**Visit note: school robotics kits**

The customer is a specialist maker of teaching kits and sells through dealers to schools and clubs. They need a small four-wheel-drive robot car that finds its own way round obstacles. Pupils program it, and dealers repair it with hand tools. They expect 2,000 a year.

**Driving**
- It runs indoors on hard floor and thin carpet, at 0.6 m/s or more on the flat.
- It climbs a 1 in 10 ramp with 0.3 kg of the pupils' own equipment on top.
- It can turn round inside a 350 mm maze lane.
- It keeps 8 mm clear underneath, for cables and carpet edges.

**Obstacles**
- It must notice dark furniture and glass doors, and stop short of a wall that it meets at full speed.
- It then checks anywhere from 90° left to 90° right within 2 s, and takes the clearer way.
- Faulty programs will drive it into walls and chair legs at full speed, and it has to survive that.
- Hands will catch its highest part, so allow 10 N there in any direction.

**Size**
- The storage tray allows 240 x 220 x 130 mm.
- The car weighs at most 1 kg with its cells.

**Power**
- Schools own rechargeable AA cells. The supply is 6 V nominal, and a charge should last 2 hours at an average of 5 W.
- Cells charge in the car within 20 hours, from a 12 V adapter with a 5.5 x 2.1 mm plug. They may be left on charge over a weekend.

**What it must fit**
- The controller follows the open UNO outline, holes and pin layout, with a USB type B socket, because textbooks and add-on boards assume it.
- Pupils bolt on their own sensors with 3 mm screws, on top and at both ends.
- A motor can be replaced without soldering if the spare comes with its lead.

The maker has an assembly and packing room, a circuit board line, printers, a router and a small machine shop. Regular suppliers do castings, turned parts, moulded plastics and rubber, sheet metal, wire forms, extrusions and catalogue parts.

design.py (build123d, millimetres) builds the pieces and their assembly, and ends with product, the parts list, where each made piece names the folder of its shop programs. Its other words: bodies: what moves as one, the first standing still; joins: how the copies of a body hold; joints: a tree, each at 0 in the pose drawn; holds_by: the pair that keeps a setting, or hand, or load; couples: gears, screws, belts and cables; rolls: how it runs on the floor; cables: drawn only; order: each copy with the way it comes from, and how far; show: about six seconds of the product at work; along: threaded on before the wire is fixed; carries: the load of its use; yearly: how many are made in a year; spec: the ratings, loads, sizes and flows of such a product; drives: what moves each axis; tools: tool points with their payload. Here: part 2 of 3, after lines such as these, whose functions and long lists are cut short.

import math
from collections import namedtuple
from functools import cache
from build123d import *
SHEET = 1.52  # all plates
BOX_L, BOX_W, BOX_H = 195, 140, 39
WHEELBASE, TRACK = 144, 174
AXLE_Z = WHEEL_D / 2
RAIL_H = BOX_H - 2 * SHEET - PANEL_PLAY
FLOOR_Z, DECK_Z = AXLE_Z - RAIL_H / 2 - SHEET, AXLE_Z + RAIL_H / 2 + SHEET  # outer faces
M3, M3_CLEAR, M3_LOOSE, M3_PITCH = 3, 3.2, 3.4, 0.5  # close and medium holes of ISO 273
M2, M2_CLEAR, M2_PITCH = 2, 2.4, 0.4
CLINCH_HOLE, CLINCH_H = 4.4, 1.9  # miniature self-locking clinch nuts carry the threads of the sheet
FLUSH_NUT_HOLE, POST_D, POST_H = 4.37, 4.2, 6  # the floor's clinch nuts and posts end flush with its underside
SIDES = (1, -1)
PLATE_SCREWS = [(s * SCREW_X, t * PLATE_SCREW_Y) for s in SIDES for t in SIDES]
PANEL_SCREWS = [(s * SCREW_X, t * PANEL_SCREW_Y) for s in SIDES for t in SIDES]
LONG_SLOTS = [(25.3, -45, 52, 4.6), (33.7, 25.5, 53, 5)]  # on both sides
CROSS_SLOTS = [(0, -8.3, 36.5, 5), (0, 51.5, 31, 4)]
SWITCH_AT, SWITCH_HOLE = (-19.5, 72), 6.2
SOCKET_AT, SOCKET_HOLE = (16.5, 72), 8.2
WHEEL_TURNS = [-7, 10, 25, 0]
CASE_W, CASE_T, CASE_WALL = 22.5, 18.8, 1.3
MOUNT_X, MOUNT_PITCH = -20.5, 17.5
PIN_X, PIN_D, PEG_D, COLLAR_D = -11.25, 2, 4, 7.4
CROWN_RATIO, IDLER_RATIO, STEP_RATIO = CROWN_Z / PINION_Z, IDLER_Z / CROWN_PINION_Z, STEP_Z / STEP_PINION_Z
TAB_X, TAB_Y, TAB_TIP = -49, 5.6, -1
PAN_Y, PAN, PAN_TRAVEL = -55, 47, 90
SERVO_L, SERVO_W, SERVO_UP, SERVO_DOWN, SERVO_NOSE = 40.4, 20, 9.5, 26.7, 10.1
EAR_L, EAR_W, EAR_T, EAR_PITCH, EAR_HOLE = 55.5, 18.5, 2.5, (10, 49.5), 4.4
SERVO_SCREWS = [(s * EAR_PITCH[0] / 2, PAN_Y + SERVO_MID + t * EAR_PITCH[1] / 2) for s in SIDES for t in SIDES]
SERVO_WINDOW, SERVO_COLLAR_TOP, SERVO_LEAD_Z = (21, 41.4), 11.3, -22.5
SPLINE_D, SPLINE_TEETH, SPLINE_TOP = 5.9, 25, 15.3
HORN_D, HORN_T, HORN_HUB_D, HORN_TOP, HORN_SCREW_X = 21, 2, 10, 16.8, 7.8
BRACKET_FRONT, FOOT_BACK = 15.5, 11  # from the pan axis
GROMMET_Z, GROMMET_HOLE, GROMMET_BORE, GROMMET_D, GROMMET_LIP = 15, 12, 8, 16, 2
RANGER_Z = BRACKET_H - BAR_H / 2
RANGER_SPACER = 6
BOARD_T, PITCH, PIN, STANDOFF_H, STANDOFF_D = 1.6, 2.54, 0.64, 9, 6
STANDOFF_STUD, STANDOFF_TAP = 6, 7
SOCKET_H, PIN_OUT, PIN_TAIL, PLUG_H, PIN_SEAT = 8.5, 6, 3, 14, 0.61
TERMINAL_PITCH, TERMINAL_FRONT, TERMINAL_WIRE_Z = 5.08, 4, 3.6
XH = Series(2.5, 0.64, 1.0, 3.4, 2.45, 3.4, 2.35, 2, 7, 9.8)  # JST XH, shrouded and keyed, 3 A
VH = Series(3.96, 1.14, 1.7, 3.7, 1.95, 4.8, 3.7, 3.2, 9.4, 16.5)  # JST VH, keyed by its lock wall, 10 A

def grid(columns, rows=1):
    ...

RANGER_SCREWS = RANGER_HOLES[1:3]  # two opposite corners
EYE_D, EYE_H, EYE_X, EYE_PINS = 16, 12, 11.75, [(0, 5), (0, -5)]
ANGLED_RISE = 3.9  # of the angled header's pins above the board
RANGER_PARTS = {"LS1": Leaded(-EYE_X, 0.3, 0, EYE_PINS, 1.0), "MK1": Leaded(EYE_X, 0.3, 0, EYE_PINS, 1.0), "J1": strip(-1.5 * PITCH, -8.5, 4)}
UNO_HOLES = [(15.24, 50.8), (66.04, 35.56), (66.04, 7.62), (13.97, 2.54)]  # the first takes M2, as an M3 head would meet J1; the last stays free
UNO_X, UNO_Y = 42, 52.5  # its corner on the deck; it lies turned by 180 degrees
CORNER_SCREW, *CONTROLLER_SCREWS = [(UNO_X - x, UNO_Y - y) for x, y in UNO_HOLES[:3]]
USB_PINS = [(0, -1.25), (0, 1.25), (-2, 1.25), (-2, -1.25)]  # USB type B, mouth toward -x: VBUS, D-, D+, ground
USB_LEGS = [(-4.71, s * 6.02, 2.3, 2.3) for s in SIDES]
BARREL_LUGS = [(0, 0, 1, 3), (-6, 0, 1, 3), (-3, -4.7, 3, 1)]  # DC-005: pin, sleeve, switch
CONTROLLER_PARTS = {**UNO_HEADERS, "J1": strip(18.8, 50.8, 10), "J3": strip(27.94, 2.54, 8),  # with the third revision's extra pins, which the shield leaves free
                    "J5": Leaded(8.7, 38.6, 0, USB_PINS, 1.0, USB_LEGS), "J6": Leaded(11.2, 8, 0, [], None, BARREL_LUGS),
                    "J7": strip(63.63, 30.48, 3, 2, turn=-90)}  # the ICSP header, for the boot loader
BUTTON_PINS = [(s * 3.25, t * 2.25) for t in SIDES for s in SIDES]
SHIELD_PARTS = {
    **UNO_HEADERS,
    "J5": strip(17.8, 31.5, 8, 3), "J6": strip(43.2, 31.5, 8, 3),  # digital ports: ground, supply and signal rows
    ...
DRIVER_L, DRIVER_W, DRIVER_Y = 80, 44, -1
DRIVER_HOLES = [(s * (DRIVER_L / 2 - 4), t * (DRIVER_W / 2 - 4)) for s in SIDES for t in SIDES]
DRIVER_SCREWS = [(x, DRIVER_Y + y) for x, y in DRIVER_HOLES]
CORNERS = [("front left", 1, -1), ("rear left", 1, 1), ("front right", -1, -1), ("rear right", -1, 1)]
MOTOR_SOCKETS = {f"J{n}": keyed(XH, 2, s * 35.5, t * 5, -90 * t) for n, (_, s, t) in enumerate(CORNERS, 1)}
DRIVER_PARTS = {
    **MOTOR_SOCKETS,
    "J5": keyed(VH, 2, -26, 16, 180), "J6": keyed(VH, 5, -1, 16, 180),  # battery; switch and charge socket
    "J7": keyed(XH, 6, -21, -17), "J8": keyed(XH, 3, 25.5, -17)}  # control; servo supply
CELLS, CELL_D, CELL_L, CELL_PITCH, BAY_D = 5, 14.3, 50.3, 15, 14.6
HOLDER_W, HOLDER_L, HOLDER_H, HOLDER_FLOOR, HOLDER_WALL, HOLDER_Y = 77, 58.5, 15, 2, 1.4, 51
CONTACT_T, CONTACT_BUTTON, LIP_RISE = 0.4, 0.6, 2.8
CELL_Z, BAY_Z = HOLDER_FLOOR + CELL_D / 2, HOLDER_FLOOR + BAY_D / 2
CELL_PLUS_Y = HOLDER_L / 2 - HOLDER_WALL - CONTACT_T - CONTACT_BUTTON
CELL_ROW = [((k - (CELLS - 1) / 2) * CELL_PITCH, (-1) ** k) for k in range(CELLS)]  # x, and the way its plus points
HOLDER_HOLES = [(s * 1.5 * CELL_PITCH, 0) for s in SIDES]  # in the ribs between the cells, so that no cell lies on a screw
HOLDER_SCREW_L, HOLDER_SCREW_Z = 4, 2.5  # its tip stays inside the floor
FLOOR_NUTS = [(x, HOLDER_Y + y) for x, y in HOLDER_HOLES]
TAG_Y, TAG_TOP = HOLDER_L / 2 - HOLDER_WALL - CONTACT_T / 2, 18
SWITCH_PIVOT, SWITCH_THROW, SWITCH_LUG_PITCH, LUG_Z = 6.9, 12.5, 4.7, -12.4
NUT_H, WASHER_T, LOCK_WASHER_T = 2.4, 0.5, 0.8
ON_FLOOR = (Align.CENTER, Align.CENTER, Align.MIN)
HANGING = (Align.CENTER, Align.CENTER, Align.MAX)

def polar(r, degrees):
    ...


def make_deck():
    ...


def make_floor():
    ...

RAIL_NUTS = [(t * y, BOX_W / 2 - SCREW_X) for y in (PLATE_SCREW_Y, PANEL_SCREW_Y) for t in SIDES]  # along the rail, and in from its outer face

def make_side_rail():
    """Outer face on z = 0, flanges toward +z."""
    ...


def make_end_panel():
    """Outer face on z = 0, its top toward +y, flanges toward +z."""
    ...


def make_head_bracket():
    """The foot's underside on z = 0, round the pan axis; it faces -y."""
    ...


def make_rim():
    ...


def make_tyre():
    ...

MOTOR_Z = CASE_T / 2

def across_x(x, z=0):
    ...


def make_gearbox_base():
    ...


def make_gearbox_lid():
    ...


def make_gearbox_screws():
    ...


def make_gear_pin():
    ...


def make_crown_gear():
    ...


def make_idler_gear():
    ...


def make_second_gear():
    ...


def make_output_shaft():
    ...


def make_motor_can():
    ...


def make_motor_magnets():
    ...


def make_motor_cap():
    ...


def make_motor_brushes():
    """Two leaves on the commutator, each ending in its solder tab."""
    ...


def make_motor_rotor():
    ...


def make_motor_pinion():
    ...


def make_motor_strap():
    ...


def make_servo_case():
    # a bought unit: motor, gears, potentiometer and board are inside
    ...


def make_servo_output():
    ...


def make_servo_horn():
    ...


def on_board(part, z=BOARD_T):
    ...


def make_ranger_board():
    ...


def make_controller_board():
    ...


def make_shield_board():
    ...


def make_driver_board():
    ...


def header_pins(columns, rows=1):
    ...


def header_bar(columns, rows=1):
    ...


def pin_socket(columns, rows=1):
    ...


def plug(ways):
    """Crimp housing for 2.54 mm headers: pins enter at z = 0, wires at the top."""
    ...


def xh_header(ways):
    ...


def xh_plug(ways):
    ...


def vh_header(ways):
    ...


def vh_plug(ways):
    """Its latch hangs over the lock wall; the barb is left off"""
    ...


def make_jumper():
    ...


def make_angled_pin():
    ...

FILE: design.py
def make_terminal_housing():
    """The wires enter from -y."""
    with BuildPart() as housing:
        with BuildSketch(Plane.YZ):
            Polygon((-TERMINAL_FRONT, 0), (3.6, 0), (3.6, 6.4), (3.2, 10), (1.4 - TERMINAL_FRONT, 10), (-TERMINAL_FRONT, 6.4), align=None)
        extrude(amount=TERMINAL_PITCH, both=True)
        with GridLocations(TERMINAL_PITCH, 0, 2, 1):
            with Locations((0, -TERMINAL_FRONT, 1.2)):
                Box(3.8, TERMINAL_FRONT + 2.4, 5.2, align=(Align.CENTER, Align.MIN, Align.MIN), mode=Mode.SUBTRACT)
            with Locations((0, 0, 6)):
                Cylinder(1.9, 5, align=ON_FLOOR, mode=Mode.SUBTRACT)
            Cylinder(0.5, 4, mode=Mode.SUBTRACT)
    return housing.part


def make_terminal_clamps():
    with BuildPart() as clamps:
        with GridLocations(TERMINAL_PITCH, 0, 2, 1):
            with Locations((0, 0, 1.2)):
                Box(3.8, 4.8, 5.2, align=ON_FLOOR)
                Cylinder(0.5, 1.2 + PIN_TAIL, align=HANGING)
            with Locations((0, 0, TERMINAL_WIRE_Z)):
                Box(3, 6, 3.2, mode=Mode.SUBTRACT)
            with Locations((0, 0, 6.4)):
                Cylinder(1.8, 2.4, align=ON_FLOOR)
            with Locations((0, 0, 8.8)):
                Box(4, 0.6, 1.6, mode=Mode.SUBTRACT)
    return clamps.part


USB_MOUTH, USB_L, USB_W, USB_H = -15, 16.3, 12, 10.9
USB_STAKES = [(-4.7, 8.3), (-4.7, 2.6), (-0.7, 5.5)]  # dimples that hold the insert in the shell


def make_usb_shell():
    with BuildPart() as shell:
        with Locations((USB_MOUTH + USB_L / 2, 0)):
            Box(USB_L, USB_W, USB_H, align=ON_FLOOR)
        fillet(shell.edges().filter_by(Axis.X).group_by(Axis.Z)[-1], 0.6)
        with BuildSketch(across_x(USB_MOUTH, USB_H / 2)) as mouth:  # USB type B
            Rectangle(8.45, 7.8)
            chamfer(mouth.vertices().group_by(Axis.Y)[-1], 1.4)
        extrude(amount=9, mode=Mode.SUBTRACT)
        with Locations(*[(x, y, 0.5) for x, y in USB_PINS]):
            Box(0.7, 0.4, PIN_TAIL + 0.5, align=HANGING)
        with Locations(*[(x, math.copysign(USB_W / 2 - 0.2, y), 0.5) for x, y, *_ in USB_LEGS]):
            Box(2, 0.4, PIN_TAIL + 0.5, align=HANGING)  # the shell's snap legs
        with BuildSketch(Plane.XZ.offset(USB_W / 2), Plane.XZ.offset(-USB_W / 2)):
            with Locations(*USB_STAKES):
                Circle(0.7)
        extrude(amount=0.25, both=True, mode=Mode.SUBTRACT)
    return shell.part


def make_usb_tongue():
    with BuildPart() as tongue:
        with BuildSketch(across_x(USB_MOUTH + 9, USB_H / 2)):
            RectangleRounded(5.6, 3.2, 0.4)
        extrude(amount=-8.4)
    return tongue.part


def make_barrel_socket():
    """For a 5.5 x 2.1 plug, which enters from -x."""
    mouth, axis = -13.7, 6.5
    with BuildPart() as socket:
        with BuildSketch(across_x(mouth)):
            Rectangle(9, 10.9, align=(Align.CENTER, Align.MIN))
        extrude(amount=3.5)
        with BuildSketch(across_x(mouth)):
            Rectangle(9, axis, align=(Align.CENTER, Align.MIN))
            with Locations((0, axis)):
                Circle(4)
        extrude(amount=14.5)
        with BuildSketch(across_x(mouth + 9.5, axis)):
            Circle(3.2)
            Circle(1, mode=Mode.SUBTRACT)
        extrude(amount=-9.5, mode=Mode.SUBTRACT)
        for x, y, *size in BARREL_LUGS:
            with Locations((x, y, 2)):
                Box(*[side - 0.5 for side in size], PIN_TAIL + 2, align=HANGING)
    return socket.part


def make_button_body():
    with BuildPart() as body:
        Box(6, 6, 3.5, align=ON_FLOOR)
        with Locations((0, 0, 3.5)):
            Hole(1.8, 1.3)
            with GridLocations(4.5, 4.5, 2, 2):
                Cylinder(0.4, 0.4)
        with Locations(*[(x, y, 1.3) for x, y in BUTTON_PINS]):
            Box(0.6, 0.7, PIN_TAIL + 1.3, align=HANGING)
    return body.part


def make_button_cap():
    with BuildPart() as cap:
        with Locations((0, 0, 2.45)):
            Cylinder(1.75, 2.6, align=ON_FLOOR)
        chamfer(cap.edges().group_by(Axis.Z)[-1], 0.15)
    return cap.part


def make_transducer():
    with BuildPart() as eye:
        Cylinder(EYE_D / 2, EYE_H, align=ON_FLOOR)
        fillet(eye.edges().group_by(Axis.Z)[-1], 0.5)
        with Locations((0, 0, EYE_H - 0.8)):
            Cylinder(EYE_D / 2 - 1, 4, align=HANGING, mode=Mode.SUBTRACT)
        with Locations((0, 0, EYE_H - 4.8)):
            Cone(1, 3.6, 2.2, align=ON_FLOOR)  # the sound cone behind the grille
        with BuildSketch(Plane.XY.offset(EYE_H)):
            for r in (6.9, 5.2, 3.5, 1.8):
                Circle(r)
                Circle(r - 0.9, mode=Mode.SUBTRACT)
            with PolarLocations(0, 2, start_angle=45, angular_range=180):
                Rectangle(EYE_D, 0.7, mode=Mode.SUBTRACT)
        extrude(amount=-0.8, mode=Mode.SUBTRACT)
        with Locations(*EYE_PINS):
            Cylinder(0.4, PIN_TAIL, align=HANGING)
    return eye.part


# ================================================================ battery, switch and socket
def make_holder_tray():
    with BuildPart() as tray:
        Box(HOLDER_W, HOLDER_L, HOLDER_H, align=ON_FLOOR)
        fillet(tray.edges().filter_by(Axis.Z), 1)
        with BuildSketch(Plane.XZ):
            with Locations(*[(x, BAY_Z) for x, _ in CELL_ROW]):
                Circle(BAY_D / 2)
                Rectangle(BAY_D, HOLDER_H, align=(Align.CENTER, Align.MIN))
            with Locations((0, CELL_Z - 2)):
                Rectangle((CELLS - 1) * CELL_PITCH, HOLDER_H, align=(Align.CENTER, Align.MIN))
        extrude(amount=HOLDER_L / 2 - HOLDER_WALL, both=True, mode=Mode.SUBTRACT)
        with BuildSketch(Plane.XZ):  # they close over each cell on either side of its middle
            Rectangle(CELLS * CELL_PITCH, BAY_Z + LIP_RISE, align=(Align.CENTER, Align.MIN))
            with Locations(*[(x, BAY_Z) for x, _ in CELL_ROW]):
                Circle(BAY_D / 2, mode=Mode.SUBTRACT)
        extrude(amount=HOLDER_L / 3.2, both=True)
        with Locations((0, 0, CELL_Z)):
            Box(2 * HOLDER_W, HOLDER_L / 2.5, HOLDER_H, align=ON_FLOOR, mode=Mode.SUBTRACT)  # room for fingers
        with Locations(*[(x, y, HOLDER_SCREW_Z) for x, y in HOLDER_HOLES]):
            CounterSinkHole(M3_CLEAR / 2, 3.36, counter_sink_angle=90)
            Cylinder(3.36, HOLDER_H, align=ON_FLOOR, mode=Mode.SUBTRACT)
    return tray.part


SPRING_SEAT, SPRING_WIRE = TAG_Y - CONTACT_T / 2, 0.6


def make_holder_spring():
    height = SPRING_SEAT + CELL_PLUS_Y - CELL_L - SPRING_WIRE + 0.4  # drawn into the cell that it presses
    halves = 6
    with BuildPart() as spring:
        with BuildLine() as coil:
            for k in range(halves):
                ThreePointArc(*[(*polar(4.2 - 0.35 * u, 180 * u), SPRING_WIRE / 2 + height * u / halves) for u in (k, k + 0.5, k + 1)])
        with BuildSketch(Plane(coil.line @ 0, z_dir=coil.line % 0)):
            Circle(SPRING_WIRE / 2)
        sweep(path=coil.line)
    return spring.part


def make_holder_contacts():
    """A button at each plus, a seat for the spring at each minus, links from cell to cell, and a solder tag at each end of the row."""
    with BuildPart() as contacts:
        for k, (x, way) in enumerate(CELL_ROW):
            with Locations(*[(x, s * TAG_Y, CELL_Z + 0.5) for s in SIDES]):
                Box(9.4, CONTACT_T, 9.4)
            if k < CELLS - 1:
                with Locations((x + CELL_PITCH / 2, way * TAG_Y, CELL_Z + 2)):
                    Box(CELL_PITCH, CONTACT_T, 3)
            with Locations(Location((x, way * (CELL_PLUS_Y + CONTACT_BUTTON / 2), CELL_Z), (90, 0, 0))):
                Cylinder(2, CONTACT_BUTTON)
        with Locations((CELL_ROW[0][0], -TAG_Y, TAG_TOP), (CELL_ROW[-1][0], TAG_Y, TAG_TOP)):
            Box(3, CONTACT_T, 6, align=HANGING)
    return contacts.part


def make_cell():
    with BuildPart() as cell:
        Cylinder(CELL_D / 2, CELL_L - 1.2, align=ON_FLOOR)
        fillet(cell.edges().filter_by(GeomType.CIRCLE), 0.4)
        Cylinder(2.55, CELL_L, align=ON_FLOOR)
    return cell.part


def make_switch_body():
    """Its shoulder lies on z = 0, behind the panel."""
    with BuildPart() as body:
        Box(13.2, 7.9, 9.7, align=HANGING)
        Cylinder(3, 9, align=ON_FLOOR)
        chamfer(body.edges().group_by(Axis.Z)[-1], 0.4)
        with Locations((0, 0, SWITCH_PIVOT)):
            Sphere(2.2, mode=Mode.SUBTRACT)
            Cone(1.6, 2, 9 - SWITCH_PIVOT, align=ON_FLOOR, mode=Mode.SUBTRACT)
        with Locations((0, 0, LUG_Z + 0.6)):
            with GridLocations(SWITCH_LUG_PITCH, 0, 3, 1):
                Box(0.8, 2, 4.2)
    return body.part


def make_switch_lever():
    with BuildPart() as lever:
        Sphere(2.16)
        Cone(1, 1.3, 12, align=ON_FLOOR)
        with Locations((0, 0, 12)):
            Sphere(1.3)
    return lever.part


def make_charge_socket():
    """For a 5.5 x 2.1 plug; its shoulder lies on z = 0, behind the panel."""
    with BuildPart() as socket:
        Cylinder(5, 9.5, align=HANGING)
        Cylinder(4, 4.2, align=ON_FLOOR)
        with BuildSketch(Plane.XY.offset(4.2)):
            Circle(2.85)
        extrude(amount=-10, mode=Mode.SUBTRACT)
        with Locations((0, 0, -5.8)):
            Cylinder(1, 8.5, align=ON_FLOOR)
        with Locations((0, 0, LUG_Z + 0.8)):
            with GridLocations(6, 0, 2, 1):
                Box(0.5, 2, 4.2)
    return socket.part


# ================================================================ fasteners
def pan_screw(length, d=M3, head_d=5.6, head_h=2.4, point=0.36):
    with BuildPart() as screw:
        with BuildSketch(Plane.XZ):
            with BuildLine():
                Polyline((0, head_h), (0, -length), (max(d / 2 - point, 0.2), -length), (d / 2, point - length), (d / 2, 0), (head_d / 2, 0), (head_d / 2, 0.42 * head_h))
                RadiusArc((head_d / 2, 0.42 * head_h), (0.28 * head_d, head_h), -0.6 * head_h)
                Line((0.28 * head_d, head_h), (0, head_h))
            make_face()
        revolve(axis=Axis.Z)
        with BuildSketch(Plane.XY.offset(head_h)):
            Rectangle(0.52 * head_d, 0.13 * head_d)
            Rectangle(0.13 * head_d, 0.52 * head_d)
        extrude(amount=-0.65 * head_h, mode=Mode.SUBTRACT)
    return screw.part


def make_countersunk_screw():
    with BuildPart() as screw:
        Cylinder(M3 / 2, HOLDER_SCREW_L, align=HANGING)
        Cone(M3 / 2, 3.36, 1.86, align=HANGING)
        with BuildSketch():
            RegularPolygon(1, 6, major_radius=False)
        extrude(amount=-1.2, mode=Mode.SUBTRACT)
    return screw.part


def nut(d, flats, height):
    with BuildPart() as body:
        Cylinder(0.58 * flats, height, align=ON_FLOOR)
        chamfer(body.edges().filter_by(GeomType.CIRCLE), 0.07 * flats)
        with BuildSketch():
            RegularPolygon(flats / 2, 6, major_radius=False)
            Circle(d / 2, mode=Mode.SUBTRACT)
        extrude(amount=height, mode=Mode.INTERSECT)
    return body.part


def sleeve(outer, bore, height):
    with BuildPart() as body:
        Cylinder(outer / 2, height, align=ON_FLOOR)
        Hole(bore / 2)
    return body.part


def make_clinch_nut():
    """The sheet lies below z = 0. Its knurled collar, which sinks into the sheet, is drawn on top of it"""
    with BuildPart() as clinch:
        Cylinder(CLINCH_HOLE / 2 + 0.02, SHEET, align=HANGING)
        Cylinder(2.44, 0.4, align=ON_FLOOR)
        Cylinder(1.98, CLINCH_H, align=ON_FLOOR)
        Hole(M3 / 2)
    return clinch.part


def make_flush_nut():
    """The sheet lies above z = 0. Its hexagon, which sinks into the sheet's underside, is left off"""
    return sleeve(FLUSH_NUT_HOLE + 0.04, M3, SHEET)


def make_standoff():
    with BuildPart() as standoff:
        Cylinder(STANDOFF_D / 2, STANDOFF_H, align=ON_FLOOR)
        Cylinder(M3 / 2, STANDOFF_STUD, align=HANGING)
        with Locations((0, 0, STANDOFF_H)):
            Hole(M3 / 2, STANDOFF_TAP)
    return standoff.part


def make_lock_washer():
    with BuildPart() as washer:
        add(sleeve(6.2, 3.1, LOCK_WASHER_T))
        with Locations(Location((3.1, 0, LOCK_WASHER_T / 2), (30, 0, 0))):
            Box(4, 0.25, 3, mode=Mode.SUBTRACT)
    return washer.part


def make_grommet():
    """The panel's face is z = 0."""
    with BuildPart() as grommet:
        with Locations((0, 0, GROMMET_LIP / 2), (0, 0, -SHEET - GROMMET_LIP / 2)):
            Cylinder(GROMMET_D / 2, GROMMET_LIP)
        fillet(grommet.edges().filter_by(GeomType.CIRCLE), 0.8)
        Cylinder(GROMMET_HOLE / 2, SHEET, align=HANGING)
        Hole(GROMMET_BORE / 2)
    return grommet.part


# ================================================================ places
FLIP = Rot(180, 0, 0)
MOTORS = [Plane((s * (BOX_W / 2 - SHEET - CASE_T), t * WHEELBASE / 2, AXLE_Z), x_dir=(0, t, 0), z_dir=(s, 0, 0)).location for _, s, t in CORNERS]
WHEEL_OUT = TRACK / 2 - (BOX_W / 2 - SHEET - CASE_T)
SPOKE_UP = [90 * s * t + turn for (_, s, t), turn in zip(CORNERS, WHEEL_TURNS)]
SHAFTS = [motor * Rot(0, 0, a) for motor, a in zip(MOTORS, SPOKE_UP)]
WHEELS = [shaft * Pos(0, 0, WHEEL_OUT) for shaft in SHAFTS]
SECONDS = [motor * Pos(PIN_X, 0) * Rot(0, 0, -STEP_RATIO * a) for motor, a in zip(MOTORS, SPOKE_UP)]
IDLERS = [motor * Rot(0, 0, STEP_RATIO ** 2 * a) for motor, a in zip(MOTORS, SPOKE_UP)]
CROWNS = [motor * Pos(PIN_X, 0) * Rot(0, 0, -STEP_RATIO ** 2 * IDLER_RATIO * a) for motor, a in zip(MOTORS, SPOKE_UP)]
CANS = [motor * Pos(0, 0, MOTOR_Z) for motor in MOTORS]
ROTORS = [can * Rot(STEP_RATIO ** 2 * IDLER_RATIO * CROWN_RATIO * a, 0, 0) for can, a in zip(CANS, SPOKE_UP)]
MOTOR_BOLTS = [motor * Pos(MOUNT_X, s * MOUNT_PITCH / 2) for motor in MOTORS for s in SIDES]
RAILS = [Plane((s * BOX_W / 2, 0, AXLE_Z), x_dir=(0, -s, 0), z_dir=(-s, 0, 0)).location for s in SIDES]
CLINCHES = [rail * Pos(x, s * (RAIL_H / 2 - SHEET), z) * Rot(90 * s, 0, 0) for rail in RAILS for s in SIDES for x, z in RAIL_NUTS]
PANELS = [Plane((0, t * BOX_L / 2, AXLE_Z), x_dir=(t, 0, 0), z_dir=(0, -t, 0)).location for t in (-1, 1)]
SERVO = Pos(0, PAN_Y, DECK_Z)
HORN = SERVO * Rot(0, 0, PAN)
HEAD = HORN * Pos(0, 0, HORN_TOP)
BRACKET_FACE = HEAD * Plane.XZ.offset(BRACKET_FRONT).location
RANGER = BRACKET_FACE * Pos(0, RANGER_Z, RANGER_SPACER)
RANGER_PLUG = RANGER * on_board(RANGER_PARTS["J1"]) * Pos(0, -PITCH / 2, ANGLED_RISE) * Rot(90, 0, 0) * Pos(3 * PITCH, 0) * Rot(0, 0, 180)
CONTROLLER = Pos(UNO_X, UNO_Y, DECK_Z + STANDOFF_H) * Rot(0, 0, 180)
SHIELD = CONTROLLER * Pos(0, 0, BOARD_T + SOCKET_H + PITCH)
DRIVER = Pos(0, DRIVER_Y, FLOOR_Z + POST_H)
HOLDER = Pos(0, HOLDER_Y, FLOOR_Z + SHEET) * Rot(0, 0, 180)  # its plus tag lies next to the battery header on the driver
SWITCH, SOCKET = (Pos(x, y, DECK_Z - SHEET - WASHER_T) for x, y in (SWITCH_AT, SOCKET_AT))
LEVER = SWITCH * Pos(0, 0, SWITCH_PIVOT) * Rot(0, SWITCH_THROW, 0)


def on_shield(ref):
    return SHIELD * on_board(SHIELD_PARTS[ref])


def under_shield(ref):
    return SHIELD * on_board(SHIELD_PARTS[ref], 0) * FLIP


def on_controller(ref):
    return CONTROLLER * on_board(CONTROLLER_PARTS[ref])


def on_driver(ref):
    return DRIVER * on_board(DRIVER_PARTS[ref])


def port(ref, column):
    """A three-way plug across the ground, supply and signal rows of a digital port."""
    return on_shield(ref) * Pos(column * PITCH, 0, PITCH) * Rot(0, 0, 90)


PORTS = {"D10": port("J5", 5), **{f"D{7 - k}": port("J6", k) for k in range(6)}}
LONG_HEADERS = [under_shield("J1"), under_shield("J2")]
SHORT_HEADERS = [under_shield("J3"), under_shield("J4"), *map(on_shield, ("J9", "J10", "J11", "J12"))]

if __name__ == "__main__":
    rail, panel, rim, tyre = make_side_rail(), make_end_panel(), make_rim(), make_tyre()
    base, lid, case_screws, gear_pin, strap = make_gearbox_base(), make_gearbox_lid(), make_gearbox_screws(), make_gear_pin(), make_motor_strap()
    shaft, second, idler, crown, pinion = make_output_shaft(), make_second_gear(), make_idler_gear(), make_crown_gear(), make_motor_pinion()
    can, magnets, cap, brushes, rotor = make_motor_can(), make_motor_magnets(), make_motor_cap(), make_motor_brushes(), make_motor_rotor()
    screw = {length: pan_screw(length) for length in (6, 8, 12, 25)}
    tapping, countersunk = pan_screw(6.5, 2.2, 4.2, 1.8, 1.7), make_countersunk_screw()
    corner_screw = pan_screw(5, M2, 4, 1.6)
    m3_nut, washer, lock_washer = nut(M3, 5.5, NUT_H), sleeve(7, M3_CLEAR, WASHER_T), make_lock_washer()
    standoff, spacer, post = make_standoff(), sleeve(STANDOFF_D, M3_CLEAR, RANGER_SPACER), sleeve(POST_D, M3, POST_H)
    clinch, flush_nut, angled_pin = make_clinch_nut(), make_flush_nut(), make_angled_pin()
    bar8, pins8, bar6, pins6, port_bar, port_pins = header_bar(8), header_pins(8), header_bar(6), header_pins(6), header_bar(8, 3), header_pins(8, 3)
    socket8, socket6, port_plug, eye, cell = pin_socket(8), pin_socket(6), plug(3), make_transducer(), make_cell()
    motor_header, motor_plug, spring = xh_header(2), xh_plug(2), make_holder_spring()
    assembly = Compound(children=[
        Pos(0, 0, FLOOR_Z) * make_floor(),  # Floor-1
        Pos(0, 0, DECK_Z - SHEET) * make_deck(),  # Deck-1
        *[place * rail for place in RAILS],  # Side rail
        *[place * clinch for place in CLINCHES],  # Clinch nut
        *[Pos(x, y, FLOOR_Z) * flush_nut for x, y in FLOOR_NUTS],  # Flush nut
        *[place * panel for place in PANELS],  # End panel
        *[Pos(x, y, FLOOR_Z) * FLIP * screw[6] for x, y in PLATE_SCREWS],  # Box screw
        *[Pos(x, y, AXLE_Z - BOX_H / 2) * FLIP * screw[6] for x, y in PANEL_SCREWS],  # Box screw
        *[Pos(x, y, DECK_Z) * screw[6] for x, y in PLATE_SCREWS],  # Box screw
        *[Pos(x, y, AXLE_Z + BOX_H / 2) * screw[6] for x, y in PANEL_SCREWS],  # Box screw
        *[place * rim for place in WHEELS],  # Rim
        *[place * tyre for place in WHEELS],  # Tyre
        *[place * base for place in MOTORS],  # Gearbox base
        *[place * lid for place in MOTORS],  # Gearbox lid
        *[place * case_screws for place in MOTORS],  # Gearbox screws
        *[place * Pos(PIN_X, 0) * gear_pin for place in CANS],  # Gear pin
        *[place * shaft for place in SHAFTS],  # Output shaft
        *[place * second for place in SECONDS],  # Second gear
        *[place * idler for place in IDLERS],  # Idler gear
        *[place * crown for place in CROWNS],  # Crown gear
        *[place * pinion for place in ROTORS],  # Motor pinion
        *[place * rotor for place in ROTORS],  # Motor rotor
        *[place * can for place in CANS],  # Motor can
        *[place * magnets for place in CANS],  # Motor magnets
        *[place * cap for place in CANS],  # Motor cap
        *[place * brushes for place in CANS],  # Motor brushes
        *[place * strap for place in CANS],  # Motor strap
        *[place * Pos(0, 0, CASE_T + SHEET) * screw[25] for place in MOTOR_BOLTS],  # Motor screw
        *[place * FLIP * lock_washer for place in MOTOR_BOLTS],  # Lock washer
        *[place * FLIP * Pos(0, 0, LOCK_WASHER_T) * m3_nut for place in MOTOR_BOLTS],  # Motor nut
        SERVO * make_servo_case(),  # Servo case-1
        HORN * make_servo_output(),  # Servo output-1
        *[Pos(x, y, DECK_Z + EAR_T) * screw[8] for x, y in SERVO_SCREWS],  # Servo screw
        *[Pos(x, y, DECK_Z - SHEET) * FLIP * washer for x, y in SERVO_SCREWS],  # Servo washer
        *[Pos(x, y, DECK_Z - SHEET - WASHER_T) * FLIP * lock_washer for x, y in SERVO_SCREWS],  # Lock washer
        *[Pos(x, y, DECK_Z - SHEET - WASHER_T - LOCK_WASHER_T) * FLIP * m3_nut for x, y in SERVO_SCREWS],  # Servo nut
        HORN * make_servo_horn(),  # Servo horn-1
        HEAD * screw[8],  # Horn screw-1
        HEAD * make_head_bracket(),  # Head bracket-1
        *[HEAD * Pos(s * HORN_SCREW_X, 0, SHEET) * tapping for s in SIDES],  # Foot screw
        BRACKET_FACE * Pos(0, GROMMET_Z) * make_grommet(),  # Grommet-1
        RANGER * make_ranger_board(),  # Ranger board-1
        RANGER * on_board(RANGER_PARTS["LS1"]) * eye,  # Transmitter-1
        RANGER * on_board(RANGER_PARTS["MK1"]) * eye,  # Receiver-1
        RANGER * on_board(RANGER_PARTS["J1"]) * header_bar(4),  # Angled header bar-1
        *[RANGER * on_board(RANGER_PARTS["J1"]) * Pos(x, y) * angled_pin for x, y in grid(4)],  # Angled header pin
        RANGER_PLUG * plug(4),  # Ranger plug-1
        *[RANGER * Pos(x, y, -RANGER_SPACER) * spacer for x, y in RANGER_SCREWS],  # Ranger spacer
        *[RANGER * Pos(x, y, BOARD_T) * screw[12] for x, y in RANGER_SCREWS],  # Ranger screw
        *[RANGER * Pos(x, y, -RANGER_SPACER - SHEET) * FLIP * washer for x, y in RANGER_SCREWS],  # Wave washer
        *[RANGER * Pos(x, y, -RANGER_SPACER - SHEET - WASHER_T) * FLIP * m3_nut for x, y in RANGER_SCREWS],  # Ranger nut
        *[Pos(x, y, FLOOR_Z) * post for x, y in DRIVER_SCREWS],  # Driver spacer
        *[DRIVER * Pos(x, y, BOARD_T) * screw[6] for x, y in DRIVER_HOLES],  # Driver screw
        *[Pos(x, y, DECK_Z) * standoff for x, y in CONTROLLER_SCREWS],  # Standoff
        *[Pos(x, y, DECK_Z - SHEET) * FLIP * lock_washer for x, y in CONTROLLER_SCREWS],  # Lock washer
        *[Pos(x, y, DECK_Z - SHEET - LOCK_WASHER_T) * FLIP * m3_nut for x, y in CONTROLLER_SCREWS],  # Standoff nut
        *[CONTROLLER * Pos(x, y, BOARD_T) * screw[8] for x, y in UNO_HOLES[1:3]],  # Controller screw
        Pos(*CORNER_SCREW, DECK_Z) * nut(M2, 4, STANDOFF_H),  # Corner standoff-1
        *[place * corner_screw for place in (Pos(*CORNER_SCREW, DECK_Z - SHEET) * FLIP, CONTROLLER * Pos(*UNO_HOLES[0], BOARD_T))],  # Corner screw
        CONTROLLER * make_controller_board(),  # Controller board-1
        on_controller("J1") * pin_socket(10),  # Socket 10-1
        *[on_controller(ref) * socket8 for ref in ("J2", "J3")],  # Socket 8
        *[place * socket6 for place in (on_controller("J4"), on_shield("J13"))],  # Socket 6
        on_controller("J5") * make_usb_shell(),  # USB shell-1
        on_controller("J5") * make_usb_tongue(),  # USB tongue-1
        on_controller("J6") * make_barrel_socket(),  # Barrel socket-1
        on_controller("J7") * header_bar(3, 2),  # Loading header bar-1
        on_controller("J7") * header_pins(3, 2),  # Loading header pins-1
        SHIELD * make_shield_board(),  # Shield board-1
        *[place * bar8 for place in LONG_HEADERS],  # Header 8 bar
        *[place * pins8 for place in LONG_HEADERS],  # Header 8 pins
        *[place * bar6 for place in SHORT_HEADERS],  # Header 6 bar
        *[place * pins6 for place in SHORT_HEADERS],  # Header 6 pins
        *[on_shield(ref) * port_bar for ref in ("J5", "J6")],  # Digital header bar
        *[on_shield(ref) * port_pins for ref in ("J5", "J6")],  # Digital header pins
        on_shield("J7") * header_bar(6, 3),  # Analogue header bar-1
        on_shield("J7") * header_pins(6, 3),  # Analogue header pins-1
        on_shield("J8") * pin_socket(14, 2),  # Display socket-1
        on_shield("J14") * make_terminal_housing(),  # Red terminal-1
        on_shield("J14") * make_terminal_clamps(),  # Red terminal clamps-1
        on_shield("J15") * header_bar(3),  # Selector bar-1
        on_shield("J15") * header_pins(3),  # Selector pins-1
        on_shield("J15") * Pos(0, 0, PITCH) * make_jumper(),  # Jumper-1
        on_shield("SW1") * make_button_body(),  # Reset button-1
        on_shield("SW1") * make_button_cap(),  # Reset button cap-1
        *[place * port_plug for place in PORTS.values()],  # Port plug
        DRIVER * make_driver_board(),  # Driver board-1
        *[on_driver(ref) * motor_header for ref in MOTOR_SOCKETS],  # Motor header
        *[on_driver(ref) * motor_plug for ref in MOTOR_SOCKETS],  # Motor plug
        on_driver("J5") * vh_header(2),  # Battery header-1
        on_driver("J5") * vh_plug(2),  # Battery plug-1
        on_driver("J6") * vh_header(5),  # Deck header-1
        on_driver("J6") * vh_plug(5),  # Deck plug-1
        on_driver("J7") * xh_header(6),  # Driver header-1
        on_driver("J7") * xh_plug(6),  # Driver plug-1
        on_driver("J8") * xh_header(3),  # Supply header-1
        on_driver("J8") * xh_plug(3),  # Supply plug-1
        HOLDER * make_holder_tray(),  # Holder tray-1
        HOLDER * make_holder_contacts(),  # Holder contacts-1
        *[HOLDER * Pos(x, -way * SPRING_SEAT, CELL_Z) * Rot(-90 * way, 0, 0) * spring for x, way in CELL_ROW],  # Holder spring
        *[HOLDER * Pos(x, way * (CELL_PLUS_Y - CELL_L), CELL_Z) * Rot(-90 * way, 0, 0) * cell for x, way in CELL_ROW],  # Cell
        *[HOLDER * Pos(x, y, HOLDER_SCREW_Z) * countersunk for x, y in HOLDER_HOLES],  # Holder screw
        SWITCH * make_switch_body(),  # Power switch-1
        LEVER * make_switch_lever(),  # Switch lever-1
        SWITCH * sleeve(10, 6.2, WASHER_T),  # Switch washer-1
        SWITCH * Pos(0, 0, WASHER_T + SHEET) * nut(6, 8, 2),  # Switch nut-1
        SOCKET * make_charge_socket(),  # Charge socket-1
        SOCKET * sleeve(11, 8.2, WASHER_T),  # Socket washer-1
        SOCKET * Pos(0, 0, WASHER_T + SHEET) * nut(8, 10, 2),  # Socket nut-1
    ])


# ================================================================ leads
FLARE = 1.15  # a bend opens out by so much toward its longer side


def lead(d, colour, corners, on_head=0):
    """A wire that rounds each corner of a polygon as widely as its sides allow; the first on_head sides go with the head."""
    points = [Vector(p) for p in corners]
    ways = [(b - a).normalized() for a, b in zip(points, points[1:])]
    needs = [0, *[math.tan(math.radians(a.get_angle(b)) / 2) for a, b in zip(ways, ways[1:])], 0]
    radii = [(b - a).length / (needs[k] + needs[k + 1]) for k, (a, b) in enumerate(zip(points, points[1:]))]  # the widest that each side allows
    through = []
    for k, way in enumerate(ways):
        before, after = (min(radii[k], FLARE * radii[min(max(k + s, 0), len(radii) - 1)]) for s in (-1, 1))
        start, end = points[k] + way * before * needs[k], points[k + 1] - way * after * needs[k + 1]
        for mark in (start, end) if (end - start).length > 0.4 else (end if k else start,):
            through.append(["head" if k < on_head else "chassis", [round(v, 2) for v in mark], [round(v, 3) for v in way]])
    return {"d": d, "finish": f"{colour} plastic", "through": through}


def at(place, x=0, y=0, z=0):
    return (place * Pos(x, y, z)).position


def into_terminal(place, pole, run):
    x = (pole - 0.5) * TERMINAL_PITCH
    return [at(place, x, -TERMINAL_FRONT - run, TERMINAL_WIRE_Z), at(place, x, -1, TERMINAL_WIRE_Z)]


def from_driver(ref, family, pin, rise):
    """Out of a plug on the driver, and up."""
    x, y = DRIVER_PARTS[ref].pins[pin - 1]
    return [at(on_driver(ref), x, y, family.mated + z) for z in (-1, rise)]


def into_plug(place, way, rise):
    return [at(place, way * PITCH, 0, PLUG_H + rise), at(place, way * PITCH, 0, PLUG_H - 1)]


SIGNAL_D, POWER_D = 1.2, 1.4  # 26 AWG, 2 A; 22 AWG, 7 A
SLOT_Y = CROSS_SLOTS[0][1]
LOOP_Y, LOOP_Z = -84, DECK_Z - 7  # the slack of the leads to the shield lies folded beside the servo


def up_to_port(x, port_name, row, top, dy=0):
    """From above the cross slot, over the front of the shield, and down into a plug."""
    end = into_plug(PORTS[port_name], row, top + 1.3 * (2 - row))
    return [(x, SLOT_Y + dy, DECK_Z + 8), (end[0].X, SLOT_Y + 7 + dy + 1.3 * row, end[0].Z), *end]


def motor_lead(k, pole):
    tab = at(MOTORS[k], TAB_X, (2 * pole - 1) * TAB_Y, TAB_TIP + 0.4)
    start, top = from_driver(f"J{k + 1}", XH, 2 - pole, 11)
    return lead(POWER_D, ("black", "red")[pole], [start, top, (0.84 * tab.X, tab.Y, tab.Z), tab])


def ranger_lead(k, colour, port_name, row):
    x = (k - 1.5) * PITCH
    side, high = 0.55 * x, GROMMET_Z + 0.8 * (-1) ** k
    out, back, low = -BRACKET_FRONT - RANGER_SPACER - BOARD_T - ANGLED_RISE, -BRACKET_FRONT - 3.2, GROMMET_Z - 8.9
    head = [at(RANGER_PLUG, (3 - k) * PITCH, 0, PLUG_H - 1), at(HEAD, x, out, low), at(HEAD, side, back, low), at(HEAD, side, back, high), at(HEAD, side, -4, high)]
    down, up = 1.4 * k - 1, -11 - 1.4 * k
    return lead(SIGNAL_D, colour, [*head, (down - 2, -24, DECK_Z + 22), (down, SLOT_Y - 1, DECK_Z + 5), (down, SLOT_Y - 1, DECK_Z - 7 - 1.3 * k), (up, SLOT_Y - 1, DECK_Z - 7 - 1.3 * k),
                                   *up_to_port(up, port_name, row, 9, -1)], on_head=4)

def servo_lead(row, colour):
    x = (row - 1) * SIGNAL_D
    mouth = at(SERVO, x, 1.5 - SERVO_NOSE, SERVO_LEAD_Z)
    return lead(SIGNAL_D, colour, [mouth, (x, mouth.Y - 9, mouth.Z), (x + 17, mouth.Y - 9, mouth.Z + x), (x + 17, -24, mouth.Z + x), (x + 13, SLOT_Y, DECK_Z - 10),
                                   *up_to_port(x + 13, "D10", row, 7)])


def driver_lead(way, colour, port_name, row):
    start, top = from_driver("J7", XH, way + 1, 5.5)
    back, x = 1.4 * way - 22, 1.4 * way - 1.5
    return lead(SIGNAL_D, colour, [start, top, (top.X, LOOP_Y, top.Z), (top.X, LOOP_Y, LOOP_Z), (back, -27, LOOP_Z), (back + 11, -15, top.Z), (x, SLOT_Y + 1.2, top.Z),
                                   *up_to_port(x, port_name, row, 7, 1.2)])


def servo_supply(pole, colour):
    slot_x, d = LONG_SLOTS[1][0], 1.5 * (pole - 0.5)
    turn = LOOP_Y - 4 * pole
    start, top = from_driver("J8", XH, 3 - 2 * pole, 5.5)
    end = into_terminal(on_shield("J14"), pole, 6)
    return lead(POWER_D, colour, [start, top, (top.X, turn, top.Z), (slot_x + d, turn, LOOP_Z), (slot_x + d, 5, LOOP_Z), (slot_x + d, 7, DECK_Z + 3), (slot_x + 8 + d, 28, DECK_Z + 3),
                                  (slot_x + 15 + d, 44 + d, DECK_Z + 8), (slot_x + 14 + d, 47 + d, end[0].Z - 1), *end])


def battery_leads():
    plus, minus = (at(HOLDER, CELL_ROW[k][0], s * TAG_Y, TAG_TOP - 0.5) for k, s in ((-1, 1), (0, -1)))
    red, black = (from_driver("J5", VH, pin, 5.5) for pin in (1, 2))
    return [lead(POWER_D, "red", [*red, (plus.X, plus.Y, red[1].Z), plus]),
            lead(POWER_D, "black", [*black, (-36, 28, black[1].Z - 2), (-30, 42, minus.Z + 1), (minus.X, 56, minus.Z + 1), minus])]


def deck_lead(pin, colour, place, lug_x, bow):
    start, top = from_driver("J6", VH, pin, 5.5)
    lug = at(place, lug_x, 0, LUG_Z)
    return lead(POWER_D, colour, [start, top, (top.X, 30, top.Z), (lug.X + bow, 48, top.Z - 2 * (pin % 2)), (lug.X, 62, lug.Z), lug])


# Rails. Five NiMH AA cells give 6 V to the driver's J5, where F1, a resettable fuse, holds 3 A. From J6 the toggle switch, the only stop, joins them
# to the driver's 6 V rail or, when off, to the charge socket.
#   Charging: socket, J6, a diode and 33 ohm on the driver. A 12 V adapter gives 0.14 A into full cells (C/15, which they bear for days) and 0.2 A into flat ones,
#      a 9 V one 0.05 A, and one of the wrong polarity nothing.
#   6 V motors, 2 A a side: two MOSFET bridges, each for the two motors of its side, at J1 to J4. Each motor has a resettable fuse (holds 0.5 A), which bears
#      a turn on the spot but may not open on a lasting stall below 1 A.
#   5 V servo, 1.2 A: step-down converter U3, J8, the red and black pair, the shield's red terminal, the jumper, ports D8 to D13. The servo (1 A stalled) is on D10.
#   7.8 V, 0.25 A: step-up converter U4, for the bridges' gate drivers U1 and U2, and for the regulator U5.
#      With the toggle off and the controller on USB, a diode across U5 feeds the gate drivers from the logic's 5 V, so that their inputs are never live without a supply.
#   5 V logic, 0.2 A: regulator U5, J7, the red and black wires of the six-way lead, port D7, the pin strips, the controller (50 mA).
#   Cells, springs, fuse, switch and leads have 0.4 ohm. The 6 V rail sags to 5 V in a turn on the spot (2.4 A), and for a moment to 3.6 V at worst, when all motors
#      reverse and the servo starts (6 A). U4 works from 2 V, so gates and logic keep their supply; under 5 V, U3 passes the rail straight to the servo.
#   The driver's four inputs come from D4 to D7 by the six-way lead. The ranger (15 mA) takes supply and trigger from D3, and gives its echo to D2.
#   The wheels have no brakes or encoders; the servo's potentiometer is inside it.
cables = [
    *[motor_lead(k, pole) for k in range(len(CORNERS)) for pole in (0, 1)],
    *battery_leads(),
    deck_lead(5, "red", SWITCH, 0, -12), deck_lead(4, "orange", SWITCH, -SWITCH_LUG_PITCH, -12), deck_lead(3, "yellow", SWITCH, SWITCH_LUG_PITCH, -12),
    deck_lead(2, "white", SOCKET, -3, 10), deck_lead(1, "black", SOCKET, 3, 10),
    servo_supply(0, "black"), servo_supply(1, "red"),
    *[servo_lead(row, colour) for row, colour in enumerate(("black", "red", "white"))],
    *[ranger_lead(k, *wire) for k, wire in enumerate([("black", "D3", 0), ("white", "D3", 2), ("yellow", "D2", 2), ("red", "D3", 1)])],
    *[driver_lead(way, *wire) for way, wire in enumerate([("yellow", "D4", 2), ("orange", "D5", 2), ("brown", "D6", 2), ("white", "D7", 2), ("red", "D7", 1), ("black", "D7", 0)])],
]


# ================================================================ product
def copies(piece, *numbers):
    return [f"{piece}-{n}" for n in numbers]


def series(piece, last, first=1):
    return copies(piece, *range(first, last + 1))


def bought(name, material, finish, grams, **more):
    return {"bought": name, "material": material, "finish": finish, "grams": grams, **more}


def thread(male, d, pitch, start, end):
    return {"male": male, "d": d, "pitch": pitch, "from": list(start), "to": list(end)}


def plate(folder, **more):
    return {"folder": folder, "material": "aluminium 5052-H32", "finish": "anodised aluminium", **more}


def board(folder, mask="#17488f"):
    return {"folder": folder, "material": "FR4", "finish": f"{mask} plastic"}


def header(name, ways, size):
    return {f"{name} bar": bought(f"pin strip {size}", "pbt", "black plastic", round(0.02 * ways, 2)),
            f"{name} pins": bought(f"pin strip {size}", "brass", "tin", round(0.04 * ways, 2))}


def connector(name, family, ways, grams):
    return {f"{name} header": bought(f"keyed board header JST {family}, {ways} ways, upright", "pa66", "white plastic", grams),
            f"{name} plug": bought(f"keyed crimp plug JST {family}, {ways} ways", "pa66", "white plastic", grams)}


def put(names, way, travel=20):
    return {"put": [names] if isinstance(names, str) else list(names), "from": [round(v, 5) for v in way], "travel": travel}


def way_of(place, x=0, y=0, z=1):
    return at(place, x, y, z) - at(place)


GEARMOTOR = "TT gear motor, 3-6 V, 1 A stalled, with 1:48 gearbox, 220 rpm, shaft on both sides"
HOBBY_SERVO = "hobby servo standard 40 g, plastic gears, 0.4 N m, 4.8-6 V"
TOGGLE = "miniature toggle switch MTS-102, changeover, 6 A"
BATTERY_HOLDER = "battery holder 5 x AA, 77 x 58.5 x 15, solder tags"
RED_TERMINAL = "terminal block, 2 poles, pcb 5.08 mm, 10 A, red"
SIGNAL_FAMILY, POWER_FAMILY = "XH, 2.5 mm pitch, 3 A", "VH, 3.96 mm pitch, 10 A"
ANGLED_HEADER = "pin strip 1x4, 2.54 mm pitch, bent over its bar"
USB_SOCKET, RESET_BUTTON = "USB type B socket, angled, for boards", "push button 6 x 6, straight legs, 50 mA"
GEARMOTOR_PIECES = {
    "Gearbox base": bought(GEARMOTOR, "abs", "#e8d020 plastic", 3.4),
    "Gearbox lid": bought(GEARMOTOR, "abs", "#e8d020 plastic", 3.3),
    "Gearbox screws": bought(GEARMOTOR, "steel", "zinc steel", 0.8),
    "Gear pin": bought(GEARMOTOR, "steel", "steel", 0.4),
    "Output shaft": bought(GEARMOTOR, "pom", "white plastic", 1.6),
    "Second gear": bought(GEARMOTOR, "pom", "white plastic", 0.7),
    "Idler gear": bought(GEARMOTOR, "pom", "white plastic", 0.8),
    "Crown gear": bought(GEARMOTOR, "pom", "white plastic", 0.5),
    "Motor pinion": bought(GEARMOTOR, "pom", "white plastic", 0.1),
    "Motor rotor": bought(GEARMOTOR, "steel and copper", "copper", 6),
    "Motor can": bought(GEARMOTOR, "steel", "zinc steel", 6),
    "Motor magnets": bought(GEARMOTOR, "ferrite", "dark grey paint", 4.1),
    "Motor cap": bought(GEARMOTOR, "pa6", "black plastic", 0.8),
    "Motor brushes": bought(GEARMOTOR, "phosphor bronze", "copper", 0.1),
    "Motor strap": bought(GEARMOTOR, "pvc", "clear", 0.4, flexible=True),
}
UP, DOWN = (0, 0, 1), (0, 0, -1)
AHEAD = way_of(RANGER)
ANGLED_PINS = series("Angled header pin", 4)
HEAD_COPIES = ["Servo output-1", "Servo horn-1", "Horn screw-1", "Head bracket-1", "Grommet-1", "Ranger board-1", "Transmitter-1", "Receiver-1", "Angled header bar-1",
               *ANGLED_PINS, "Ranger plug-1", *[c for piece in ("Foot screw", "Ranger spacer", "Ranger screw", "Wave washer", "Ranger nut") for c in series(piece, 2)]]

# each wheel's gear train, from the wheel back to the motor: body, its copies, their places, the axis, and the ratio to the body before
TRAIN = [("wheel", ("Output shaft", "Rim", "Tyre"), SHAFTS, UP, None),
         ("second gear", ("Second gear",), SECONDS, UP, -STEP_RATIO),
         ("idler", ("Idler gear",), IDLERS, UP, -STEP_RATIO),
         ("crown gear", ("Crown gear",), CROWNS, UP, -IDLER_RATIO),
         ("rotor", ("Motor pinion", "Motor rotor"), ROTORS, (1, 0, 0), -CROWN_RATIO)]
bodies, joints, couples = {"chassis": ["Floor-1"], "head": HEAD_COPIES, "switch lever": ["Switch lever-1"]}, [], []
for k, (corner, side, _) in enumerate(CORNERS):
    for stage, (name, members, places, axis, ratio) in enumerate(TRAIN):
        bodies[f"{corner} {name}"] = [f"{member}-{k + 1}" for member in members]
        joints.append({"name": f"{corner} {name}", "type": "hinge", "on": "chassis", "moves": f"{corner} {name}",
                       "at": list(at(places[k], z=0 if name == "rotor" else MOTOR_Z)), "axis": [round(v) for v in way_of(places[k], *axis) * side]})
        if ratio:
            before, its_members = TRAIN[stage - 1][:2]
            couples.append({"follows": f"{corner} {name}", "drive": f"{corner} {before}", "ratio": ratio, "between": [f"{members[0]}-{k + 1}", f"{its_members[0]}-{k + 1}"]})

DRIVER_HEADERS, DRIVER_PLUGS = ([*series(f"Motor {half}", len(CORNERS)), *[f"{name} {half}-1" for name in ("Battery", "Deck", "Driver", "Supply")]] for half in ("header", "plug"))

# what is soldered to each board: the copies of one part, and the side that it comes from
SOLDERED = {
    "Ranger board-1": [(["Transmitter-1"], AHEAD), (["Receiver-1"], AHEAD), ([*ANGLED_PINS, "Angled header bar-1"], AHEAD)],
    "Controller board-1": [*[([c], UP) for c in ["Socket 10-1", *series("Socket 8", 2), "Socket 6-1", "Barrel socket-1"]], (["USB shell-1", "USB tongue-1"], UP),
                           (["Loading header pins-1", "Loading header bar-1"], UP)],
    "Shield board-1": [*[([f"Header {ways} pins-{n}", f"Header {ways} bar-{n}"], DOWN) for ways in (8, 6) for n in (1, 2)],
                       *[([f"Header 6 pins-{n}", f"Header 6 bar-{n}"], UP) for n in range(3, 7)],
                       *[([f"{name} pins-{n}", f"{name} bar-{n}"], UP) for name, n in (("Digital header", 1), ("Digital header", 2), ("Analogue header", 1), ("Selector", 1))],
                       (["Display socket-1"], UP), (["Socket 6-2"], UP), (["Red terminal clamps-1", "Red terminal-1"], UP), (["Reset button-1", "Reset button cap-1"], UP)],
    "Driver board-1": [([copy], UP) for copy in DRIVER_HEADERS],
}


def board_group(name, *last):
    copy = f"{name} board-1"
    return {"group": name.lower(), "steps": [{"put": [copy]}, *[put(part, way) for part, way in SOLDERED[copy]], *last]}


def rail_group(n, side):
    motors, bolts = (2 * n - 1, 2 * n), range(4 * n - 3, 4 * n + 1)
    inside, outside = (-side, 0, 0), (side, 0, 0)
    return {"group": f"rail {n}", "steps": [
        {"put": [f"Side rail-{n}"]},
        *[put(f"Clinch nut-{k + 1}", way_of(CLINCHES[k]), 8) for k in range(len(CLINCHES)) if CLINCHES[k].position.X * side > 0],
        *[put([f"{piece}-{m}" for piece in GEARMOTOR_PIECES], inside, 30) for m in motors],
        put(copies("Motor screw", *bolts), outside, 30), put(copies("Lock washer", *bolts), inside, 10), put(copies("Motor nut", *bolts), inside, 10)]}


FLOOR_CLINCHES = series("Flush nut", len(FLOOR_NUTS)) + series("Driver spacer", len(DRIVER_SCREWS))
order = [
    {"put": ["Floor-1"]},
    put(FLOOR_CLINCHES, DOWN, 10),
    board_group("Driver"), put("@driver", UP, 30), put(series("Driver screw", 4), UP),
    put(["Holder tray-1", "Holder contacts-1", *series("Holder spring", CELLS)], UP), put(series("Holder screw", 2), UP),
    *[step for n, side in enumerate(SIDES, 1) for step in (rail_group(n, side), put(f"@rail {n}", UP, 50))],
    put(series("Box screw", 4), DOWN, 10),
    put("End panel-1", (0, -1, 0), 30), put("End panel-2", (0, 1, 0), 30),
    put(series("Box screw", 8, 5), DOWN, 10), put(series("Box screw", 16, 13), UP, 10),
    put(series("Cell", CELLS), UP, 45), put(DRIVER_PLUGS, UP),
    {"group": "deck", "steps": [
        {"put": ["Deck-1"]},
        put(["Servo case-1", "Servo output-1"], UP, 35), put(series("Servo screw", 4), UP), put(series("Servo washer", 4), DOWN, 10),
        put(series("Lock washer", 12, 9), DOWN, 10), put(series("Servo nut", 4), DOWN, 10), put(["Switch washer-1", "Socket washer-1"], DOWN, 10),
        {"put": ["Power switch-1", "Switch lever-1"], "path": [[0, 0, -SWITCH_PIVOT - 1], list(way_of(LEVER) * -16)]},
        {"put": ["Switch nut-1"], "path": [[0, 0, SWITCH_PIVOT + 1], list(way_of(LEVER) * 16)]},
        put("Charge socket-1", DOWN), put("Socket nut-1", UP, 10),
        put(series("Standoff", 2), UP), put(series("Lock washer", 14, 13), DOWN, 10), put(series("Standoff nut", 2), DOWN, 10),
        put("Corner standoff-1", UP), put("Corner screw-1", DOWN, 10)]},
    put("@deck", UP, 40), put(series("Box screw", 12, 9), UP, 10),
    board_group("Controller"), put("@controller", UP), put([*series("Controller screw", 2), "Corner screw-2"], UP),
    board_group("Shield", put("Jumper-1", UP, 10)), put("@shield", UP),
    board_group("Ranger"),
    {"group": "head", "steps": [
        {"put": ["Servo horn-1"]}, put("Head bracket-1", UP), put(series("Foot screw", 2), UP, 10), put("Grommet-1", AHEAD, 10),
        put(series("Ranger spacer", 2), AHEAD), put("@ranger", AHEAD), put(series("Ranger screw", 2), AHEAD), put(series("Wave washer", 2), -AHEAD, 10),
        put(series("Ranger nut", 2), -AHEAD, 10), put("Ranger plug-1", DOWN, 8)]},
    put("@head", UP), put("Horn screw-1", UP, 10),
    *[put(copy, UP, 10) for copy in series("Port plug", len(PORTS))],
    *[step for n, (_, side, _) in enumerate(CORNERS, 1) for step in (
        {"group": f"wheel {n}", "steps": [{"put": [f"Rim-{n}"]}, put(f"Tyre-{n}", (side, 0, 0), 30)]}, put(f"@wheel {n}", (side, 0, 0)))],
]

product = {
    "name": "4WD obstacle avoidance robot car",
    "yearly": 2000,
    "pieces": {
        "Deck": plate("deck"),
        "Floor": plate("floor"),
        "Side rail": plate("side_rail"),
        "End panel": plate("end_panel"),
        "Head bracket": plate("head_bracket"),
        "Rim": {"folder": "rim", "material": "ABS", "finish": "black plastic"},
        "Tyre": {"folder": "tyre", "material": "rubber NR", "finish": "black rubber"},
        "Ranger board": board("ranger_board"),
        "Controller board": board("controller_board"),
        "Shield board": board("shield_board"),
        "Driver board": board("driver_board", "#b01e1e"),
        **GEARMOTOR_PIECES,
        "Servo case": bought(HOBBY_SERVO, "abs", "black plastic", 38),
        "Servo output": bought(HOBBY_SERVO, "pom", "white plastic", 1, threads=[thread(False, M3, M3_PITCH, (0, 0, SPLINE_TOP), (0, 0, SPLINE_TOP - 7))]),
        "Servo horn": bought("round horn 21 mm, 25-tooth spline", "pa6", "white plastic", 1),
        "Grommet": bought("rubber grommet for a 12 mm hole, 12 x 8, 1.5 mm panel", "rubber", "black rubber", 0.9),
        "Transmitter": bought("ultrasonic transmitter 16 mm, 40 kHz", "abs", "black plastic", 2),
        "Receiver": bought("ultrasonic receiver 16 mm, 40 kHz", "abs", "black plastic", 2),
        "Angled header bar": bought(ANGLED_HEADER, "pbt", "black plastic", 0.08),
        "Angled header pin": bought(ANGLED_HEADER, "brass", "tin", 0.05),
        **header("Header 8", 8, "1x8, 2.54 mm, upright"),
        **header("Header 6", 6, "1x6, 2.54 mm, upright"),
        **header("Digital header", 24, "3x8, 2.54 mm, upright"),
        **header("Analogue header", 18, "3x6, 2.54 mm, upright"),
        **header("Selector", 3, "1x3, 2.54 mm, upright"),
        **header("Loading header", 6, "2x3, 2.54 mm, upright"),
        **connector("Motor", SIGNAL_FAMILY, 2, 0.25),
        **connector("Supply", SIGNAL_FAMILY, 3, 0.35),
        **connector("Driver", SIGNAL_FAMILY, 6, 0.6),
        **connector("Battery", POWER_FAMILY, 2, 0.7),
        **connector("Deck", POWER_FAMILY, 5, 1.7),
        "Socket 10": bought("socket strip 1x10, 2.54 mm, 8.5 high", "pbt", "black plastic", 0.44),
        "Socket 8": bought("socket strip 1x8, 2.54 mm, 8.5 high", "pbt", "black plastic", 0.35),
        "Socket 6": bought("socket strip 1x6, 2.54 mm, 8.5 high", "pbt", "black plastic", 0.27),
        "Display socket": bought("socket strip 2x14, 2.54 mm, 8.5 high", "pbt", "black plastic", 1.2),
        "Jumper": bought("jumper 2.54 mm, 3 A", "pbt", "yellow plastic", 0.1),
        "Port plug": bought("crimp plug 1x3, 2.54 mm pitch", "pbt", "black plastic", 0.4),
        "Ranger plug": bought("crimp plug 1x4, 2.54 mm pitch", "pbt", "black plastic", 0.6),
        "Red terminal": bought(RED_TERMINAL, "pa66", "red plastic", 0.5),
        "Red terminal clamps": bought(RED_TERMINAL, "brass", "tin", 1.2),
        "USB shell": bought(USB_SOCKET, "brass", "nickel", 3),
        "USB tongue": bought(USB_SOCKET, "pbt", "white plastic", 0.3),
        "Barrel socket": bought("barrel socket DC-005, 5.5 x 2.1, flat lugs, 2.5 A", "pbt", "black plastic", 1.6),
        "Reset button": bought(RESET_BUTTON, "pa6", "grey plastic", 0.25),
        "Reset button cap": bought(RESET_BUTTON, "pom", "black plastic", 0.03),
        "Holder tray": bought(BATTERY_HOLDER, "pp", "black plastic", 18),
        "Holder contacts": bought(BATTERY_HOLDER, "steel, nickel plated", "nickel", 3),
        "Holder spring": bought(BATTERY_HOLDER, "spring steel, nickel plated", "nickel", 0.15, flexible=True),
        "Cell": {"bought": "CELL AA", "grams": 27},  # NiMH, 1.2 V, 2000 mAh
        "Power switch": bought(TOGGLE, "brass", "nickel", 3.5, threads=[thread(True, 6, 0.75, (0, 0, 0.5), (0, 0, 9))]),
        "Switch lever": bought(TOGGLE, "brass", "chrome", 0.8),
        "Switch nut": bought("thin panel nut M6x0.75, hexagon 8, 2 thick, brass", "brass", "nickel", 0.5, threads=[thread(False, 6, 0.75, (0, 0, 0), (0, 0, 2))]),
        "Charge socket": bought("DC socket for panels 5.5 x 2.1, M8x0.75, 12 V 3 A", "brass", "nickel", 4, threads=[thread(True, 8, 0.75, (0, 0, 0.5), (0, 0, 4.2))]),
        "Socket nut": bought("thin panel nut M8x0.75, hexagon 10, 2 thick, brass", "brass", "nickel", 0.6, threads=[thread(False, 8, 0.75, (0, 0, 0), (0, 0, 2))]),
        # The teeth of these two washers are drawn flat
        "Switch washer": bought("toothed lock washer for a panel bush, 6.2 x 10 x 0.5", "zinc steel", "zinc steel", 0.15),
        "Socket washer": bought("toothed lock washer for a panel bush, 8.2 x 11 x 0.5", "zinc steel", "zinc steel", 0.15),
        "Clinch nut": bought("miniature self-locking clinch nut FE-M3, for a 4.4 hole in 1.5 sheet", "stainless steel", "steel", 0.2,
                             threads=[thread(False, M3, M3_PITCH, (0, 0, -SHEET), (0, 0, CLINCH_H))]),
        "Flush nut": bought("flush clinch nut F-M3-1, for a 4.37 hole in 1.5 sheet", "stainless steel", "steel", 0.1, threads=[thread(False, M3, M3_PITCH, (0, 0, SHEET), (0, 0, 0))]),
        "Standoff": bought("round male-female standoff M3 x 9 + 6, nylon", "nylon", "white plastic", 0.3,
                           threads=[thread(False, M3, M3_PITCH, (0, 0, STANDOFF_H), (0, 0, STANDOFF_H - STANDOFF_TAP)), thread(True, M3, M3_PITCH, (0, 0, 0), (0, 0, -STANDOFF_STUD))]),
        "Corner standoff": bought("hexagon standoff M2 x 9, 4 across flats, threaded from both ends, nylon", "nylon", "white plastic", 0.11,
                                  threads=[thread(False, M2, M2_PITCH, (0, 0, end), (0, 0, STANDOFF_H / 2)) for end in (0, STANDOFF_H)]),
        "Ranger spacer": bought("round spacer M3 x 6, bore 3.2, outside 6, nylon", "nylon", "white plastic", 0.14),
        "Driver spacer": {"bought": f"STANDOFF M3x{POST_H}"},  # self-clinching
        **{name: {"bought": f"ISO7045 M3x{length}"} for name, length in (("Box screw", 6), ("Motor screw", 25), ("Servo screw", 8), ("Horn screw", 8), ("Ranger screw", 12),
                                                                          ("Controller screw", 8), ("Driver screw", 6))},
        **{name: {"bought": "ISO4032 M3"} for name in ("Motor nut", "Servo nut", "Ranger nut", "Standoff nut")},
        "Wave washer": {"bought": "DIN137 M3"},
        "Foot screw": {"bought": "TAPPING 2.2x6.5"},
        "Corner screw": {"bought": "ISO7045 M2x5"},
        "Holder screw": {"bought": f"ISO10642 M3x{HOLDER_SCREW_L}"},
        "Servo washer": {"bought": "ISO7089 M3"},
        "Lock washer": bought("spring lock washer M3, DIN 127 B, 3.1 x 6.2 x 0.8", "zinc steel", "zinc steel", 0.11),
    },
    "bodies": bodies,
